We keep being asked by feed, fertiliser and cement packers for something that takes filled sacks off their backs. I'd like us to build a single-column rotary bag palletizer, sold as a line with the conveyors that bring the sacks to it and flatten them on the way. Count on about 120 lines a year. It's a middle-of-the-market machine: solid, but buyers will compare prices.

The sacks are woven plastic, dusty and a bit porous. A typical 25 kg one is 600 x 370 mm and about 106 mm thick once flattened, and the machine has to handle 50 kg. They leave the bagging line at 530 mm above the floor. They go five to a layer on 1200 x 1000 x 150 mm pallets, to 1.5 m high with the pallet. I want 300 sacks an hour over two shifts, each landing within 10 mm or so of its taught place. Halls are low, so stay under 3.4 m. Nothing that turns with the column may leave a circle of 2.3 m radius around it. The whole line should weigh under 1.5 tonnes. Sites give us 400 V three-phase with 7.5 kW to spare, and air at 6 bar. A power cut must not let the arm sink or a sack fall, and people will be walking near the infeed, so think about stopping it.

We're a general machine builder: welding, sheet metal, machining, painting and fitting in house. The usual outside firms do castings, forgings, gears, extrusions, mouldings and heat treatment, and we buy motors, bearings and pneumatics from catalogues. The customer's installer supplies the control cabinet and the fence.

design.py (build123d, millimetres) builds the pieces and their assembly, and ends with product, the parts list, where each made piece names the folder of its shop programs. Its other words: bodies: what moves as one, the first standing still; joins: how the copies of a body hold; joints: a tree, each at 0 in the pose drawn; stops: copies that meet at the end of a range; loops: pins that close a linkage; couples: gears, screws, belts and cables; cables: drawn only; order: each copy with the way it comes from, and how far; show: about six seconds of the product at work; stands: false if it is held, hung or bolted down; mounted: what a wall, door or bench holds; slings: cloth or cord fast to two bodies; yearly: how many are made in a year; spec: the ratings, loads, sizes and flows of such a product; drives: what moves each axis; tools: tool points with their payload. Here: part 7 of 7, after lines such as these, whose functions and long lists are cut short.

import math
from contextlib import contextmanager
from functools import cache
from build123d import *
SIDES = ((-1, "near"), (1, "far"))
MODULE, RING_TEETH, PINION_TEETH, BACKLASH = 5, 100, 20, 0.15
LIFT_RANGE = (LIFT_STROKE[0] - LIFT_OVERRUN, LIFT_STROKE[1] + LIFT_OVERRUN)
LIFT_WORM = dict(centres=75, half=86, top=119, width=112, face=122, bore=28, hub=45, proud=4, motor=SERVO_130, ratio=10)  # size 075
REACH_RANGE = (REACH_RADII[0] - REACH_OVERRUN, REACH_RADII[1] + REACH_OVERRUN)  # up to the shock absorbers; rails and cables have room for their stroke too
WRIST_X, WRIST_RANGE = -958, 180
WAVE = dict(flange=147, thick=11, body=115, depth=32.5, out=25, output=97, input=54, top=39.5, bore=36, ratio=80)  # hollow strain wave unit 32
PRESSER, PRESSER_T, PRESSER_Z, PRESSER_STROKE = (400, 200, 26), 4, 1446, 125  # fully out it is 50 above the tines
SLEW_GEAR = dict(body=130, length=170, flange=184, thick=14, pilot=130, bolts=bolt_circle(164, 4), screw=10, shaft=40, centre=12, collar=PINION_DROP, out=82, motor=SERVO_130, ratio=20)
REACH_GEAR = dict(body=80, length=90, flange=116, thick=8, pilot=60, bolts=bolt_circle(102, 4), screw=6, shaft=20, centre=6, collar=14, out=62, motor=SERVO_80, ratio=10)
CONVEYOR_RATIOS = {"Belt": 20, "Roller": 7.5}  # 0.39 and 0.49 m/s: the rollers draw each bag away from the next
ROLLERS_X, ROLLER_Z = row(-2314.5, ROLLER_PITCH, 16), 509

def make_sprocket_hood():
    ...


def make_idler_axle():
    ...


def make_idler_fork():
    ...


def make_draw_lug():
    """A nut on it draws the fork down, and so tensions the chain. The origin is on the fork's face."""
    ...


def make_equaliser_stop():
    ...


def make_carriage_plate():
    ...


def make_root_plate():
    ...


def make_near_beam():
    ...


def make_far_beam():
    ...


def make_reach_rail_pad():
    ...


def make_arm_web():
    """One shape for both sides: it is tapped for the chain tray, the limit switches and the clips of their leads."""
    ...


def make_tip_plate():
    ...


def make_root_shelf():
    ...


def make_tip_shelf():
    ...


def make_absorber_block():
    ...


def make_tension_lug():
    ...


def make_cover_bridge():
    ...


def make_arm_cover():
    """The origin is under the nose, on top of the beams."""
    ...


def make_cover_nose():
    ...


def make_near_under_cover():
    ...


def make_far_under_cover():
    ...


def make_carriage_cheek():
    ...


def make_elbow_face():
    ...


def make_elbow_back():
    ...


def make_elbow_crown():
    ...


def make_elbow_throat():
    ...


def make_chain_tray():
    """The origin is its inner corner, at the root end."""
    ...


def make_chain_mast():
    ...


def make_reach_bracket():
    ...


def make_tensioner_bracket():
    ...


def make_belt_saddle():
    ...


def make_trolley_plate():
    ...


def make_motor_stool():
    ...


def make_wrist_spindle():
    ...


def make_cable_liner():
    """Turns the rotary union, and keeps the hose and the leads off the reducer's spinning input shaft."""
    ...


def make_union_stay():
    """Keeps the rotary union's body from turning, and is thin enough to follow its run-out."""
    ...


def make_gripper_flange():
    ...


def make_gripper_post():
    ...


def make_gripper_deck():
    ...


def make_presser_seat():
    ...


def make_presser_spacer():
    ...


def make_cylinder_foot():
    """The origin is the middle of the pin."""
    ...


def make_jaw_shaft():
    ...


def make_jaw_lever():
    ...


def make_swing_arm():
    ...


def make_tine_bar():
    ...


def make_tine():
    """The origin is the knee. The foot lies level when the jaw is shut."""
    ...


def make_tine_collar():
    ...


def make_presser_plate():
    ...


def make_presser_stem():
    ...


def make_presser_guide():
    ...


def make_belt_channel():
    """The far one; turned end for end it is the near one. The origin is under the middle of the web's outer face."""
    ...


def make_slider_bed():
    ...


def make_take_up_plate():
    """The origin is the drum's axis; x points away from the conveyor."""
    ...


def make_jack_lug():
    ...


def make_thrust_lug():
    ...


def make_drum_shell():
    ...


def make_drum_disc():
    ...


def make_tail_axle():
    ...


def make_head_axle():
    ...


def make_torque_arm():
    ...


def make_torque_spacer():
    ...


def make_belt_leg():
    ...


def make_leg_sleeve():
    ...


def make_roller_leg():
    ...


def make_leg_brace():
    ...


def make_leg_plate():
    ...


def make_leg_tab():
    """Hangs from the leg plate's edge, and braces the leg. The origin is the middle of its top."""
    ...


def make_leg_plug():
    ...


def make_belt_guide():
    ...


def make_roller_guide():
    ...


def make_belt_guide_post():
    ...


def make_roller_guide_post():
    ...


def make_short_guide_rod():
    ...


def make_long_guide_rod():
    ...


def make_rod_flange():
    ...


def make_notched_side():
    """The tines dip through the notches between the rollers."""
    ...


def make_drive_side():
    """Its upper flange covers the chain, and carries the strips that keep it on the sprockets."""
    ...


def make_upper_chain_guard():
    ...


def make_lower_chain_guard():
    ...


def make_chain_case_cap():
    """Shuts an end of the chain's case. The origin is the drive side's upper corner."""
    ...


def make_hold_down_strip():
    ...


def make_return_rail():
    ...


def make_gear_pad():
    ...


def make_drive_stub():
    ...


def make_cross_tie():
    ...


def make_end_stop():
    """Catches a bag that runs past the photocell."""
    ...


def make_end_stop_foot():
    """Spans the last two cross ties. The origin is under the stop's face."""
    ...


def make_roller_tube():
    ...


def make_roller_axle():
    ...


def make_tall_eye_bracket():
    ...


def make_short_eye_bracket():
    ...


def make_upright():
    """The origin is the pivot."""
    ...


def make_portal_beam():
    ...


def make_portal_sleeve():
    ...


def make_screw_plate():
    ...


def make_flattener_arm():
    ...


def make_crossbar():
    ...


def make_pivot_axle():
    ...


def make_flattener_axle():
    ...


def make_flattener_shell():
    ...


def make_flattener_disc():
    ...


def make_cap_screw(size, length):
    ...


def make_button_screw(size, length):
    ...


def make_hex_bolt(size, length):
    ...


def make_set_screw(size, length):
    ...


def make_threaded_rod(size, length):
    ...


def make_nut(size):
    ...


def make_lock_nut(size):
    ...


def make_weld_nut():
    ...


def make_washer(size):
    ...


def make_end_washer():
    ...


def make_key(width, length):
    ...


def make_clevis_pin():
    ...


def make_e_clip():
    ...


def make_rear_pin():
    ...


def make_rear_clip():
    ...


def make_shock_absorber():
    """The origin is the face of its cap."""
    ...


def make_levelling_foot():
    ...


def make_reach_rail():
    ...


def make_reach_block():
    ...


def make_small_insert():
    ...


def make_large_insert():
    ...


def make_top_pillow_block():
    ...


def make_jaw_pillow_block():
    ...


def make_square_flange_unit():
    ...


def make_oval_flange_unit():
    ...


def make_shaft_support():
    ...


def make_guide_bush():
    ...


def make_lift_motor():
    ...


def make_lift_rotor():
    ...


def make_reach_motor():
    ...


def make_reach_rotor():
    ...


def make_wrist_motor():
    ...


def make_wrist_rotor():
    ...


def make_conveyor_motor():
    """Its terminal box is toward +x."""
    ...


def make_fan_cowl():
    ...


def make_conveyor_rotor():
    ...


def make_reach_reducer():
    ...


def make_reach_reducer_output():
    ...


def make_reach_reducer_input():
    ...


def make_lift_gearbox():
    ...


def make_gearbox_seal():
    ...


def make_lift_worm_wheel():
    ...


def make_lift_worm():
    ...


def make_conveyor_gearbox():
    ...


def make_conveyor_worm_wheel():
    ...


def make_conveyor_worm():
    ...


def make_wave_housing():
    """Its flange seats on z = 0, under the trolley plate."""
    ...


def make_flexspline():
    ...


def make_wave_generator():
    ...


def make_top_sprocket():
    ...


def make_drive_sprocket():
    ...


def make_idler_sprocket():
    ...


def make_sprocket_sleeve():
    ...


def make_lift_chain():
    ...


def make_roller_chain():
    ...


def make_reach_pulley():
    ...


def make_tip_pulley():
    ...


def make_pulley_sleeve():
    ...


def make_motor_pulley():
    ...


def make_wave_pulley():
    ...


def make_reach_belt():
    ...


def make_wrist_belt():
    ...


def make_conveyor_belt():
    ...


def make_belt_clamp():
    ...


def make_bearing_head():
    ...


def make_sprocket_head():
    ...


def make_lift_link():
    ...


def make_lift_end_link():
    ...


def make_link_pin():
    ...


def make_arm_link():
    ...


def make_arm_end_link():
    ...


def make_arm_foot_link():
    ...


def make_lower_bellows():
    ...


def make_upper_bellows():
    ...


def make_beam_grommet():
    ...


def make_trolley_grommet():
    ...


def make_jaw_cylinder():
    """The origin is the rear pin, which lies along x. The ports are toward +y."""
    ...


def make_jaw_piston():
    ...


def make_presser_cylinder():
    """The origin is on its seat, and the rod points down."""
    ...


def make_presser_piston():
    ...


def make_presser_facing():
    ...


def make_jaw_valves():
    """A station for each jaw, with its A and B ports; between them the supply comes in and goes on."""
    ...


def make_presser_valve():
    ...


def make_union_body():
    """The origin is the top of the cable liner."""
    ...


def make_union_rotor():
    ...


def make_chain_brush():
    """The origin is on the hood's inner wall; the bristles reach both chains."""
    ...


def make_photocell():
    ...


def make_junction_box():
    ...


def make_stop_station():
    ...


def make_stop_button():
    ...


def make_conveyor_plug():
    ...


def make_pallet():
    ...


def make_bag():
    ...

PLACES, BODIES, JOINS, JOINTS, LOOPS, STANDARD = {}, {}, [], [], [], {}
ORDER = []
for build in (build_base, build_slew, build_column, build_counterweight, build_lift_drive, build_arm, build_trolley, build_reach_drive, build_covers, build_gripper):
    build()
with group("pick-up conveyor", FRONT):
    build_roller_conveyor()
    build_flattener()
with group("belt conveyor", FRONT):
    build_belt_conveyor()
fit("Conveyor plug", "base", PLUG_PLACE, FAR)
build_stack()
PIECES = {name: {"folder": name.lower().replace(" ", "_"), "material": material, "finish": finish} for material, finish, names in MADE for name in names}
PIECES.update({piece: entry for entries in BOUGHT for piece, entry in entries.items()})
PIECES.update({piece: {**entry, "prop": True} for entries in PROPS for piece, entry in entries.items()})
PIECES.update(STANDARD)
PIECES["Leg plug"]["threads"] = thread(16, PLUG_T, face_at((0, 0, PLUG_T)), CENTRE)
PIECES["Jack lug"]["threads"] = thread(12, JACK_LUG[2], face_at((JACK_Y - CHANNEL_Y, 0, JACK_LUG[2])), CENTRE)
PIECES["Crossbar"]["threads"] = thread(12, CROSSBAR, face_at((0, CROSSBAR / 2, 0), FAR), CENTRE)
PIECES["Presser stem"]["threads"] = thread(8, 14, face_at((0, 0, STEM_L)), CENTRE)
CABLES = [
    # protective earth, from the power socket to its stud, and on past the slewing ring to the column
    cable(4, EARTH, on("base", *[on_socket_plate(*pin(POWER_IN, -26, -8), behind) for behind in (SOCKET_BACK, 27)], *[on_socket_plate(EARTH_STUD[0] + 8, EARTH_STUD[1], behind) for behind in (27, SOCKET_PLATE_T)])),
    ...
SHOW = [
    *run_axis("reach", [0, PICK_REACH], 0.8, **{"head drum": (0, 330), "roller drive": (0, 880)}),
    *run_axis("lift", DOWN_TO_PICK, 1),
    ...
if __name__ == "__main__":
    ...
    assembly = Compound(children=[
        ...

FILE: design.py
        *[place * make_key(8, 63) for place in PLACES["Key 8x63"]],  # Key 8x63
        *[place * make_top_sprocket() for place in PLACES["Top sprocket"]],  # Top sprocket
        *[place * make_set_screw(8, 16) for place in PLACES["Set screw M8x16"]],  # Set screw M8x16
        *[place * make_top_pillow_block() for place in PLACES["Top pillow block"]],  # Top pillow block
        *[place * make_large_insert() for place in PLACES["Top pillow block ring"]],  # Top pillow block ring
        *[place * make_set_screw(6, 6) for place in PLACES["Set screw M6x6"]],  # Set screw M6x6
        *[place * make_key(8, 80) for place in PLACES["Key 8x80"]],  # Key 8x80

        *[place * make_washer(14) for place in PLACES["Washer M14"]],  # Washer M14
        *[place * make_hex_bolt(14, 80) for place in PLACES["Hex bolt M14x80"]],  # Hex bolt M14x80
        *[place * make_lift_gearbox() for place in PLACES["Lift gearbox"]],  # Lift gearbox
        *[place * make_lift_worm_wheel() for place in PLACES["Lift worm wheel"]],  # Lift worm wheel
        *[place * make_lift_worm() for place in PLACES["Lift worm"]],  # Lift worm
        *[place * make_gearbox_seal() for place in PLACES["Gearbox seal"]],  # Gearbox seal
        *[place * make_cap_screw(10, 30) for place in PLACES["Cap screw M10x30"]],  # Cap screw M10x30
        *[place * make_hex_bolt(10, 40) for place in PLACES["Hex bolt M10x40"]],  # Hex bolt M10x40
        *[place * make_lock_nut(10) for place in PLACES["Lock nut M10"]],  # Lock nut M10
        *[place * make_lift_motor() for place in PLACES["Lift motor"]],  # Lift motor
        *[place * make_lift_rotor() for place in PLACES["Lift rotor"]],  # Lift rotor
        *[place * make_idler_axle() for place in PLACES["Idler axle"]],  # Idler axle
        *[place * make_sprocket_sleeve() for place in PLACES["Sprocket sleeve"]],  # Sprocket sleeve
        *[place * make_idler_sprocket() for place in PLACES["Idler sprocket"]],  # Idler sprocket
        *[place * make_idler_fork() for place in PLACES["Idler fork"]],  # Idler fork
        *[place * make_draw_lug() for place in PLACES["Draw lug"]],  # Draw lug
        *[place * make_hex_bolt(10, 20) for place in PLACES["Hex bolt M10x20"]],  # Hex bolt M10x20
        *[place * make_washer(8) for place in PLACES["Washer M8"]],  # Washer M8
        *[place * make_hex_bolt(8, 16) for place in PLACES["Hex bolt M8x16"]],  # Hex bolt M8x16
        *[place * make_threaded_rod(8, 100) for place in PLACES["Threaded rod M8x100"]],  # Threaded rod M8x100
        *[place * make_lock_nut(8) for place in PLACES["Lock nut M8"]],  # Lock nut M8
        *[place * make_carriage_plate() for place in PLACES["Carriage plate"]],  # Carriage plate
        *[place * make_equaliser_stop() for place in PLACES["Equaliser stop"]],  # Equaliser stop
        *[place * make_cap_screw(8, 20) for place in PLACES["Cap screw M8x20"]],  # Cap screw M8x20
        *[place * make_lift_chain() for place in PLACES["Lift chain"]],  # Lift chain
        *[place * make_sprocket_hood() for place in PLACES["Sprocket hood"]],  # Sprocket hood
        *[place * make_chain_brush() for place in PLACES["Chain brush"]],  # Chain brush
        *[place * make_button_screw(5, 10) for place in PLACES["Button screw M5x10"]],  # Button screw M5x10
        *[place * make_root_plate() for place in PLACES["Root plate"]],  # Root plate
        *[place * make_near_beam() for place in PLACES["Near beam"]],  # Near beam
        *[place * make_far_beam() for place in PLACES["Far beam"]],  # Far beam
        *[place * make_tip_plate() for place in PLACES["Tip plate"]],  # Tip plate
        *[place * make_tip_shelf() for place in PLACES["Tip shelf"]],  # Tip shelf
        *[place * make_root_shelf() for place in PLACES["Root shelf"]],  # Root shelf
        *[place * make_arm_web() for place in PLACES["Arm web"]],  # Arm web
        *[place * make_cover_bridge() for place in PLACES["Cover bridge"]],  # Cover bridge
        *[place * make_reach_rail_pad() for place in PLACES["Reach rail pad"]],  # Reach rail pad
        *[place * make_absorber_block() for place in PLACES["Absorber block"]],  # Absorber block
        *[place * make_tension_lug() for place in PLACES["Tension lug"]],  # Tension lug
        *[place * make_beam_grommet() for place in PLACES["Beam grommet"]],  # Beam grommet
        *[place * make_reach_rail() for place in PLACES["Reach rail"]],  # Reach rail
        *[place * make_cap_screw(5, 20) for place in PLACES["Cap screw M5x20"]],  # Cap screw M5x20
        *[place * make_reach_block() for place in PLACES["Reach block"]],  # Reach block
        *[place * make_shock_absorber() for place in PLACES["Shock absorber"]],  # Shock absorber
        *[place * make_trolley_plate() for place in PLACES["Trolley plate"]],  # Trolley plate
        *[place * make_trolley_grommet() for place in PLACES["Trolley grommet"]],  # Trolley grommet
        *[place * make_wave_housing() for place in PLACES["Wave housing"]],  # Wave housing
        *[place * make_flexspline() for place in PLACES["Flexspline"]],  # Flexspline
        *[place * make_wave_generator() for place in PLACES["Wave generator"]],  # Wave generator
        *[place * make_cap_screw(5, 25) for place in PLACES["Cap screw M5x25"]],  # Cap screw M5x25
        *[place * make_wave_pulley() for place in PLACES["Wave pulley"]],  # Wave pulley
        *[place * make_cap_screw(4, 25) for place in PLACES["Cap screw M4x25"]],  # Cap screw M4x25
        *[place * make_wrist_spindle() for place in PLACES["Wrist spindle"]],  # Wrist spindle
        *[place * make_cable_liner() for place in PLACES["Cable liner"]],  # Cable liner
        *[place * make_cap_screw(5, 16) for place in PLACES["Cap screw M5x16"]],  # Cap screw M5x16
        *[place * make_motor_stool() for place in PLACES["Motor stool"]],  # Motor stool
        *[place * make_wrist_motor() for place in PLACES["Wrist motor"]],  # Wrist motor
        *[place * make_wrist_rotor() for place in PLACES["Wrist rotor"]],  # Wrist rotor
        *[place * make_cap_screw(4, 16) for place in PLACES["Cap screw M4x16"]],  # Cap screw M4x16
        *[place * make_motor_pulley() for place in PLACES["Motor pulley"]],  # Motor pulley
        *[place * make_set_screw(5, 20) for place in PLACES["Set screw M5x20"]],  # Set screw M5x20
        *[place * make_cap_screw(6, 35) for place in PLACES["Cap screw M6x35"]],  # Cap screw M6x35
        *[place * make_wrist_belt() for place in PLACES["Wrist belt"]],  # Wrist belt
        *[place * make_union_body() for place in PLACES["Union body"]],  # Union body
        *[place * make_union_rotor() for place in PLACES["Union rotor"]],  # Union rotor
        *[place * make_set_screw(5, 6) for place in PLACES["Set screw M5x6"]],  # Set screw M5x6
        *[place * make_union_stay() for place in PLACES["Union stay"]],  # Union stay
        *[place * make_cap_screw(5, 12) for place in PLACES["Cap screw M5x12"]],  # Cap screw M5x12
        *[place * make_reach_bracket() for place in PLACES["Reach bracket"]],  # Reach bracket
        *[place * make_reach_reducer() for place in PLACES["Reach reducer"]],  # Reach reducer
        *[place * make_reach_reducer_output() for place in PLACES["Reach reducer output"]],  # Reach reducer output
        *[place * make_reach_reducer_input() for place in PLACES["Reach reducer input"]],  # Reach reducer input
        *[place * make_cap_screw(6, 16) for place in PLACES["Cap screw M6x16"]],  # Cap screw M6x16
        *[place * make_reach_motor() for place in PLACES["Reach motor"]],  # Reach motor
        *[place * make_reach_rotor() for place in PLACES["Reach rotor"]],  # Reach rotor
        *[place * make_reach_pulley() for place in PLACES["Reach pulley"]],  # Reach pulley
        *[place * make_set_screw(6, 10) for place in PLACES["Set screw M6x10"]],  # Set screw M6x10
        *[place * make_cap_screw(10, 20) for place in PLACES["Cap screw M10x20"]],  # Cap screw M10x20
        *[place * make_tensioner_bracket() for place in PLACES["Tensioner bracket"]],  # Tensioner bracket
        *[place * make_pulley_sleeve() for place in PLACES["Pulley sleeve"]],  # Pulley sleeve
        *[place * make_tip_pulley() for place in PLACES["Tip pulley"]],  # Tip pulley
        *[place * make_cap_screw(12, 70) for place in PLACES["Cap screw M12x70"]],  # Cap screw M12x70
        *[place * make_belt_saddle() for place in PLACES["Belt saddle"]],  # Belt saddle
        *[place * make_reach_belt() for place in PLACES["Reach belt"]],  # Reach belt
        *[place * make_set_screw(8, 50) for place in PLACES["Set screw M8x50"]],  # Set screw M8x50
        *[place * make_belt_clamp() for place in PLACES["Belt clamp"]],  # Belt clamp
        *[place * make_cap_screw(6, 30) for place in PLACES["Cap screw M6x30"]],  # Cap screw M6x30
        *[place * make_chain_tray() for place in PLACES["Chain tray"]],  # Chain tray
        *[place * make_arm_foot_link() for place in PLACES["Arm foot link"]],  # Arm foot link
        *[place * make_cap_screw(4, 30) for place in PLACES["Cap screw M4x30"]],  # Cap screw M4x30
        *[place * make_arm_link() for place in PLACES["Arm link"]],  # Arm link
        *[place * make_arm_end_link() for place in PLACES["Arm end link"]],  # Arm end link
        *[place * make_chain_mast() for place in PLACES["Chain mast"]],  # Chain mast
        *[place * make_cap_screw(4, 12) for place in PLACES["Cap screw M4x12"]],  # Cap screw M4x12
        *[place * make_near_under_cover() for place in PLACES["Near under cover"]],  # Near under cover
        *[place * make_button_screw(6, 8) for place in PLACES["Button screw M6x8"]],  # Button screw M6x8
        *[place * make_far_under_cover() for place in PLACES["Far under cover"]],  # Far under cover
        *[place * make_elbow_back() for place in PLACES["Elbow back"]],  # Elbow back
        *[place * make_elbow_crown() for place in PLACES["Elbow crown"]],  # Elbow crown
        *[place * make_elbow_throat() for place in PLACES["Elbow throat"]],  # Elbow throat
        *[place * make_elbow_face() for place in PLACES["Elbow face"]],  # Elbow face
        *[place * make_lift_end_link() for place in PLACES["Lift end link"]],  # Lift end link
        *[place * make_link_pin() for place in PLACES["Link pin"]],  # Link pin
        *[place * make_lift_link() for place in PLACES["Lift link"]],  # Lift link
        *[place * make_arm_cover() for place in PLACES["Arm cover"]],  # Arm cover
        *[place * make_cover_nose() for place in PLACES["Cover nose"]],  # Cover nose
        *[place * make_carriage_cheek() for place in PLACES["Carriage cheek"]],  # Carriage cheek
        *[place * make_button_screw(6, 12) for place in PLACES["Button screw M6x12"]],  # Button screw M6x12
        *[place * make_lower_bellows() for place in PLACES["Lower bellows"]],  # Lower bellows
        *[place * make_button_screw(5, 8) for place in PLACES["Button screw M5x8"]],  # Button screw M5x8
        *[place * make_upper_bellows() for place in PLACES["Upper bellows"]],  # Upper bellows
        *[place * make_gripper_flange() for place in PLACES["Gripper flange"]],  # Gripper flange
        *[place * make_gripper_post() for place in PLACES["Gripper post"]],  # Gripper post
        *[place * make_jaw_valves() for place in PLACES["Jaw valves"]],  # Jaw valves
        *[place * make_cap_screw(4, 40) for place in PLACES["Cap screw M4x40"]],  # Cap screw M4x40
        *[place * make_presser_valve() for place in PLACES["Presser valve"]],  # Presser valve
        *[place * make_cap_screw(6, 50) for place in PLACES["Cap screw M6x50"]],  # Cap screw M6x50
        *[place * make_cap_screw(6, 25) for place in PLACES["Cap screw M6x25"]],  # Cap screw M6x25
        *[place * make_gripper_deck() for place in PLACES["Gripper deck"]],  # Gripper deck
        *[place * make_presser_seat() for place in PLACES["Presser seat"]],  # Presser seat
        *[place * make_guide_bush() for place in PLACES["Guide bush"]],  # Guide bush
        *[place * make_presser_cylinder() for place in PLACES["Presser cylinder"]],  # Presser cylinder
        *[place * make_presser_piston() for place in PLACES["Presser piston"]],  # Presser piston
        *[place * make_presser_spacer() for place in PLACES["Presser spacer"]],  # Presser spacer
        *[place * make_cap_screw(6, 55) for place in PLACES["Cap screw M6x55"]],  # Cap screw M6x55
        *[place * make_cylinder_foot() for place in PLACES["Cylinder foot"]],  # Cylinder foot
        *[place * make_jaw_shaft() for place in PLACES["Jaw shaft"]],  # Jaw shaft
        *[place * make_jaw_lever() for place in PLACES["Jaw lever"]],  # Jaw lever
        *[place * make_jaw_pillow_block() for place in PLACES["Jaw pillow block"]],  # Jaw pillow block
        *[place * make_small_insert() for place in PLACES["Jaw pillow block ring"]],  # Jaw pillow block ring
        *[place * make_swing_arm() for place in PLACES["Swing arm"]],  # Swing arm
        *[place * make_end_washer() for place in PLACES["End washer"]],  # End washer
        *[place * make_set_screw(6, 16) for place in PLACES["Set screw M6x16"]],  # Set screw M6x16
        *[place * make_tine_bar() for place in PLACES["Tine bar"]],  # Tine bar
        *[place * make_tine_collar() for place in PLACES["Tine collar"]],  # Tine collar
        *[place * make_tine() for place in PLACES["Tine"]],  # Tine
        *[place * make_washer(10) for place in PLACES["Washer M10"]],  # Washer M10
        *[place * make_jaw_cylinder() for place in PLACES["Jaw cylinder"]],  # Jaw cylinder
        *[place * make_jaw_piston() for place in PLACES["Jaw piston"]],  # Jaw piston
        *[place * make_rear_pin() for place in PLACES["Rear pin"]],  # Rear pin
        *[place * make_rear_clip() for place in PLACES["Rear clip"]],  # Rear clip
        *[place * make_clevis_pin() for place in PLACES["Clevis pin"]],  # Clevis pin
        *[place * make_e_clip() for place in PLACES["E clip"]],  # E clip
        *[place * make_threaded_rod(8, 20) for place in PLACES["Threaded rod M8x20"]],  # Threaded rod M8x20
        *[place * make_presser_stem() for place in PLACES["Presser stem"]],  # Presser stem
        *[place * make_presser_guide() for place in PLACES["Presser guide"]],  # Presser guide
        *[place * make_presser_plate() for place in PLACES["Presser plate"]],  # Presser plate
        *[place * make_presser_facing() for place in PLACES["Presser facing"]],  # Presser facing
        *[place * make_button_screw(6, 16) for place in PLACES["Button screw M6x16"]],  # Button screw M6x16
        *[place * make_drive_side() for place in PLACES["Drive side"]],  # Drive side
        *[place * make_roller_guide_post() for place in PLACES["Roller guide post"]],  # Roller guide post
        *[place * make_chain_case_cap() for place in PLACES["Chain case cap"]],  # Chain case cap
        *[place * make_hold_down_strip() for place in PLACES["Hold down strip"]],  # Hold down strip
        *[place * make_lock_nut(4) for place in PLACES["Lock nut M4"]],  # Lock nut M4
        *[place * make_cross_tie() for place in PLACES["Cross tie"]],  # Cross tie
        *[place * make_roller_tube() for place in PLACES["Roller tube"]],  # Roller tube
        *[place * make_bearing_head() for place in PLACES["Bearing head"]],  # Bearing head
        *[place * make_sprocket_head() for place in PLACES["Sprocket head"]],  # Sprocket head
        *[place * make_roller_axle() for place in PLACES["Roller axle"]],  # Roller axle
        *[place * make_notched_side() for place in PLACES["Notched side"]],  # Notched side
        *[place * make_button_screw(8, 16) for place in PLACES["Button screw M8x16"]],  # Button screw M8x16
        *[place * make_roller_leg() for place in PLACES["Roller leg"]],  # Roller leg
        *[place * make_leg_plate() for place in PLACES["Leg plate"]],  # Leg plate
        *[place * make_leg_plug() for place in PLACES["Leg plug"]],  # Leg plug
        *[place * make_levelling_foot() for place in PLACES["Levelling foot"]],  # Levelling foot
        *[place * make_nut(16) for place in PLACES["Nut M16"]],  # Nut M16
        *[place * make_hex_bolt(8, 20) for place in PLACES["Hex bolt M8x20"]],  # Hex bolt M8x20
        *[place * make_conveyor_gearbox() for place in PLACES["Roller gearbox"]],  # Roller gearbox
        *[place * make_conveyor_worm_wheel() for place in PLACES["Roller worm wheel"]],  # Roller worm wheel
        *[place * make_conveyor_worm() for place in PLACES["Roller worm"]],  # Roller worm
        *[place * make_conveyor_motor() for place in PLACES["Conveyor motor"]],  # Conveyor motor
        *[place * make_conveyor_rotor() for place in PLACES["Conveyor rotor"]],  # Conveyor rotor
        *[place * make_fan_cowl() for place in PLACES["Fan cowl"]],  # Fan cowl
        *[place * make_gear_pad() for place in PLACES["Gear pad"]],  # Gear pad
        *[place * make_drive_stub() for place in PLACES["Drive stub"]],  # Drive stub
        *[place * make_key(6, 20) for place in PLACES["Key 6x20"]],  # Key 6x20
        *[place * make_key(6, 50) for place in PLACES["Key 6x50"]],  # Key 6x50
        *[place * make_drive_sprocket() for place in PLACES["Drive sprocket"]],  # Drive sprocket
        *[place * make_roller_chain() for place in PLACES["Roller chain"]],  # Roller chain
        *[place * make_lower_chain_guard() for place in PLACES["Lower chain guard"]],  # Lower chain guard
        *[place * make_return_rail() for place in PLACES["Return rail"]],  # Return rail
        *[place * make_cap_screw(4, 20) for place in PLACES["Cap screw M4x20"]],  # Cap screw M4x20
        *[place * make_upper_chain_guard() for place in PLACES["Upper chain guard"]],  # Upper chain guard
        *[place * make_washer(4) for place in PLACES["Washer M4"]],  # Washer M4
        *[place * make_cap_screw(4, 6) for place in PLACES["Cap screw M4x6"]],  # Cap screw M4x6
        *[place * make_end_stop_foot() for place in PLACES["End stop foot"]],  # End stop foot
        *[place * make_end_stop() for place in PLACES["End stop"]],  # End stop
        *[place * make_roller_guide() for place in PLACES["Roller guide"]],  # Roller guide
        *[place * make_rod_flange() for place in PLACES["Rod flange"]],  # Rod flange
        *[place * make_short_guide_rod() for place in PLACES["Short guide rod"]],  # Short guide rod
        *[place * make_lock_nut(6) for place in PLACES["Lock nut M6"]],  # Lock nut M6
        *[place * make_long_guide_rod() for place in PLACES["Long guide rod"]],  # Long guide rod
        *[place * make_hex_bolt(6, 12) for place in PLACES["Hex bolt M6x12"]],  # Hex bolt M6x12
        *[place * make_tall_eye_bracket() for place in PLACES["Tall eye bracket"]],  # Tall eye bracket
        *[place * make_photocell() for place in PLACES["Photocell"]],  # Photocell
        *[place * make_short_eye_bracket() for place in PLACES["Short eye bracket"]],  # Short eye bracket
        *[place * make_junction_box() for place in PLACES["Junction box"]],  # Junction box
        *[place * make_portal_beam() for place in PLACES["Portal beam"]],  # Portal beam
        *[place * make_upright() for place in PLACES["Upright"]],  # Upright
        *[place * make_portal_sleeve() for place in PLACES["Portal sleeve"]],  # Portal sleeve
        *[place * make_screw_plate() for place in PLACES["Screw plate"]],  # Screw plate
        *[place * make_hex_bolt(8, 90) for place in PLACES["Hex bolt M8x90"]],  # Hex bolt M8x90
        *[place * make_hex_bolt(8, 25) for place in PLACES["Hex bolt M8x25"]],  # Hex bolt M8x25
        *[place * make_flattener_shell() for place in PLACES["Flattener shell"]],  # Flattener shell
        *[place * make_flattener_disc() for place in PLACES["Flattener disc"]],  # Flattener disc
        *[place * make_flattener_axle() for place in PLACES["Flattener axle"]],  # Flattener axle
        *[place * make_flattener_arm() for place in PLACES["Flattener arm"]],  # Flattener arm
        *[place * make_square_flange_unit() for place in PLACES["Square flange unit"]],  # Square flange unit
        *[place * make_small_insert() for place in PLACES["Square flange unit ring"]],  # Square flange unit ring
        *[place * make_hex_bolt(10, 25) for place in PLACES["Hex bolt M10x25"]],  # Hex bolt M10x25
        *[place * make_oval_flange_unit() for place in PLACES["Oval flange unit"]],  # Oval flange unit
        *[place * make_small_insert() for place in PLACES["Oval flange unit ring"]],  # Oval flange unit ring
        *[place * make_crossbar() for place in PLACES["Crossbar"]],  # Crossbar
        *[place * make_pivot_axle() for place in PLACES["Pivot axle"]],  # Pivot axle
        *[place * make_shaft_support() for place in PLACES["Shaft support"]],  # Shaft support
        *[place * make_cap_screw(6, 14) for place in PLACES["Cap screw M6x14"]],  # Cap screw M6x14
        *[place * make_nut(12) for place in PLACES["Nut M12"]],  # Nut M12
        *[place * make_threaded_rod(12, 280) for place in PLACES["Threaded rod M12x280"]],  # Threaded rod M12x280
        *[place * make_slider_bed() for place in PLACES["Slider bed"]],  # Slider bed
        *[place * make_belt_channel() for place in PLACES["Belt channel"]],  # Belt channel
        *[place * make_jack_lug() for place in PLACES["Jack lug"]],  # Jack lug
        *[place * make_belt_guide_post() for place in PLACES["Belt guide post"]],  # Belt guide post
        *[place * make_weld_nut() for place in PLACES["Weld nut"]],  # Weld nut
        *[place * make_leg_brace() for place in PLACES["Leg brace"]],  # Leg brace
        *[place * make_belt_leg() for place in PLACES["Belt leg"]],  # Belt leg
        *[place * make_leg_sleeve() for place in PLACES["Leg sleeve"]],  # Leg sleeve
        *[place * make_leg_tab() for place in PLACES["Leg tab"]],  # Leg tab
        *[place * make_hex_bolt(8, 55) for place in PLACES["Hex bolt M8x55"]],  # Hex bolt M8x55
        *[place * make_drum_shell() for place in PLACES["Drum shell"]],  # Drum shell
        *[place * make_drum_disc() for place in PLACES["Drum disc"]],  # Drum disc
        *[place * make_tail_axle() for place in PLACES["Tail axle"]],  # Tail axle
        *[place * make_take_up_plate() for place in PLACES["Take up plate"]],  # Take up plate
        *[place * make_thrust_lug() for place in PLACES["Thrust lug"]],  # Thrust lug
        *[place * make_hex_bolt(12, 80) for place in PLACES["Hex bolt M12x80"]],  # Hex bolt M12x80
        *[place * make_head_axle() for place in PLACES["Head axle"]],  # Head axle
        *[place * make_conveyor_belt() for place in PLACES["Conveyor belt"]],  # Conveyor belt
        *[place * make_conveyor_gearbox() for place in PLACES["Belt gearbox"]],  # Belt gearbox
        *[place * make_conveyor_worm_wheel() for place in PLACES["Belt worm wheel"]],  # Belt worm wheel
        *[place * make_conveyor_worm() for place in PLACES["Belt worm"]],  # Belt worm
        *[place * make_torque_arm() for place in PLACES["Torque arm"]],  # Torque arm
        *[place * make_torque_spacer() for place in PLACES["Torque spacer"]],  # Torque spacer
        *[place * make_belt_guide() for place in PLACES["Belt guide"]],  # Belt guide
        *[place * make_stop_station() for place in PLACES["Stop station"]],  # Stop station
        *[place * make_stop_button() for place in PLACES["Stop button"]],  # Stop button
        *[place * make_conveyor_plug() for place in PLACES["Conveyor plug"]],  # Conveyor plug
        *[place * make_pallet() for place in PLACES["Pallet"]],  # Pallet
        *[place * make_bag() for place in PLACES["White bag"]],  # White bag
        *[place * make_bag() for place in PLACES["Red bag"]],  # Red bag
    ])


def geared(follows, drive, ratio, *between):
    return {"follows": follows, "drive": drive, "ratio": ratio, "between": list(between), "unit": True}


def belted(follows, drive, belt, *between):
    return {"follows": follows, "drive": drive, "between": list(between), "belt": belt}


def drive(name, fixed, moving, rated, peak, speed, **more):
    return {"joint": name, "by": [fixed, moving], "rated": rated, "peak": peak, "speed": speed, **more}


product = {
    "name": "Single-column rotary bag palletizer",
    "yearly": 120,
    "pieces": PIECES,
    "bodies": BODIES,
    "joins": JOINS,
    "joints": JOINTS,
    "loops": LOOPS,
    "stops": [
        {"joint": "lift", "at": LIFT_RANGE[0], "between": ["Carriage plate-1", "Buffer-1"]},
        {"joint": "lift", "at": LIFT_RANGE[1], "between": ["Carriage plate-1", "Buffer-2"]},
        {"joint": "reach", "at": REACH_RANGE[1] + WRIST_X, "between": ["Trolley plate-1", "Shock absorber-1"]},
        {"joint": "reach", "at": REACH_RANGE[0] + WRIST_X, "between": ["Trolley plate-1", "Shock absorber-2"]},
        *[{"joint": "presser", "at": end, "between": ["Presser piston-1", "Presser cylinder-1"]} for end in (0, PRESSER_STROKE)],
        {"joint": "flattener", "at": 0, "between": [BODIES["flattener"][-2], "Screw plate-1"]},
    ],
    "couples": [
        {"follows": "slew pinion", "drive": "slew", "ratio": RING_TEETH / PINION_TEETH, "between": ["Slew pinion-1", "Ring gear-1"]},
        geared("slew rotor", "slew pinion", SLEW_GEAR["ratio"], "Slew reducer input-1", "Slew reducer output-1"),
        belted("top shaft", "lift", "Lift chain-1", "Chain anchor-3", "Top sprocket-1"),
        geared("lift rotor", "top shaft", LIFT_WORM["ratio"], "Lift worm-1", "Lift worm wheel-1"),
        belted("far idler", "lift", "Lift chain-2", "Chain anchor-4", "Idler sprocket-2"),
        belted("counterweight", "top shaft", "Lift chain-2", "Top sprocket-2", "Chain anchor-1"),
        belted("near idler", "counterweight", "Lift chain-1", "Chain anchor-2", "Idler sprocket-1"),
        belted("reach pulley", "reach", "Reach belt-1", "Belt clamp-1", "Reach pulley-1"),
        belted("tip pulley", "reach pulley", "Reach belt-1", "Tip pulley-1", "Reach pulley-1"),
        geared("reach rotor", "reach pulley", REACH_GEAR["ratio"], "Reach reducer input-1", "Reach reducer output-1"),
        geared("wave generator", "wrist", -WAVE["ratio"], "Wave generator-1", "Flexspline-1"),
        belted("wrist rotor", "wave generator", "Wrist belt-1", "Motor pulley-1", "Wave pulley-1"),
        belted("tail drum", "head drum", "Conveyor belt-1", "Drum shell-1", "Drum shell-2"),
        geared("belt rotor", "head drum", CONVEYOR_RATIOS["Belt"], "Belt worm-1", "Belt worm wheel-1"),
        geared("roller rotor", "roller drive", CONVEYOR_RATIOS["Roller"], "Roller worm-1", "Roller worm wheel-1"),
        *[belted(f"roller {k}", "roller drive", "Roller chain-1", f"Sprocket head-{k}", "Drive sprocket-1") for k in range(1, len(ROLLERS_X) + 1)],
    ],
    "drives": [
        drive("slew", "Slew motor-1", "Slew rotor-1", 1150, 2800, 90, brake=True),
        drive("lift", "Lift motor-1", "Lift rotor-1", 2800, 5000, 950, brake=True),
        drive("reach", "Reach motor-1", "Reach rotor-1", 500, 1200, 1200, brake=True),
        drive("wrist", "Wrist motor-1", "Wrist rotor-1", 70, 200, 220),
        *[drive(f"{name} jaw", f"Jaw cylinder-{k}", f"Jaw piston-{k}", 100, 106, 110) for k, (_, name) in enumerate(SIDES, 1)],
        drive("presser", "Presser cylinder-1", "Presser piston-1", 430, 480, 300),
        drive("roller drive", "Conveyor motor-1", "Conveyor rotor-1", 11, 22, 1120),
        drive("head drum", "Conveyor motor-2", "Conveyor rotor-2", 26, 52, 420),
    ],
    "tools": [{"on": "Gripper deck-1", "at": [WRIST_X, 0, 1325], "payload_kg": 50}],
    "slings": [[f"{name} bellows-1", "column", "arm"] for name in ("Lower", "Upper")],
    # Supplies, all from the control cabinet, which stands apart:
    #   400 V three-phase 25 A, by the main contactor, feeds the slew drive (6 A, peak 15), the lift drive (8 A, peak 15) and two inverters (0.8 A each);
    #   230 V 16 A, by the same contactor, feeds the reach drive (4.5 A, peak 12) and the wrist drive (2.8 A, peak 8);
    #   24 V DC 10 A feeds the brakes of slew and lift (1 A each) and reach (0.5 A), each from its drive's safe brake output, and the valves,
    #   the lubrication pump;
    #   air at 6 bar comes in by the inlet beside the sockets.
    # The power socket's 18 poles carry the four motors and three brakes (2.5 mm2 to slew and lift, 1 mm2 to reach and wrist). The signal socket is
    # longer, so the plugs can't be swapped. Of its 72 poles the four encoders take 28 (with battery and screen) to their drives; seven proximity
    # switches 21, the gripper's valves and reed switches 12, dump valve and pressure switch 5 and the pump 2 go to the PLC.
    # The conveyors' trunk carries their motors, photocells and four stop buttons, wired in series. These buttons, the one on the cabinet and the gates of the cell's
    # fence drop the safety relay, for a stop of category 1: the drives brake at peak torque (the slew in 0.25 s and 11 degrees, lift and reach in
    # 60 mm), and after 0.4 s the relay's timed contacts close the brakes, remove the torque, open the contactor and let the dump valve vent the air.
    # That closes the rail clamps, and the gates stay locked for a second more. If the mains fail, the brakes close at once, and stop the slew in 20 degrees and the reach in 60 mm.
    # Without power the gripper's valves go to their middle, so nothing is driven; the check valves keep a bag in the jaws until their bleed buttons
    # are pressed. The lift stands still while the pressure switch reads under 5.5 bar, which the rail clamps need to open.
    # Each drive and each 24 V branch has its breaker or fuse in the cabinet. Each motor cable has an earth core, and base, column and both
    # conveyor frames have earth studs of their own. The leads that pass the slew axis are rated for 180 degrees of torsion a metre.
    # Cabinet and fence are the installer's, and are left out
    "cables": CABLES,
    "order": ORDER,
    "show": SHOW,
    "stands": False,
    "mounted": ["Base plate-1"],
    "spec": {"volts": 400, "watts": 7500, "grams": 1250000},  # the mass is an estimate: 950 kg of robot, and 300 kg of conveyors
}
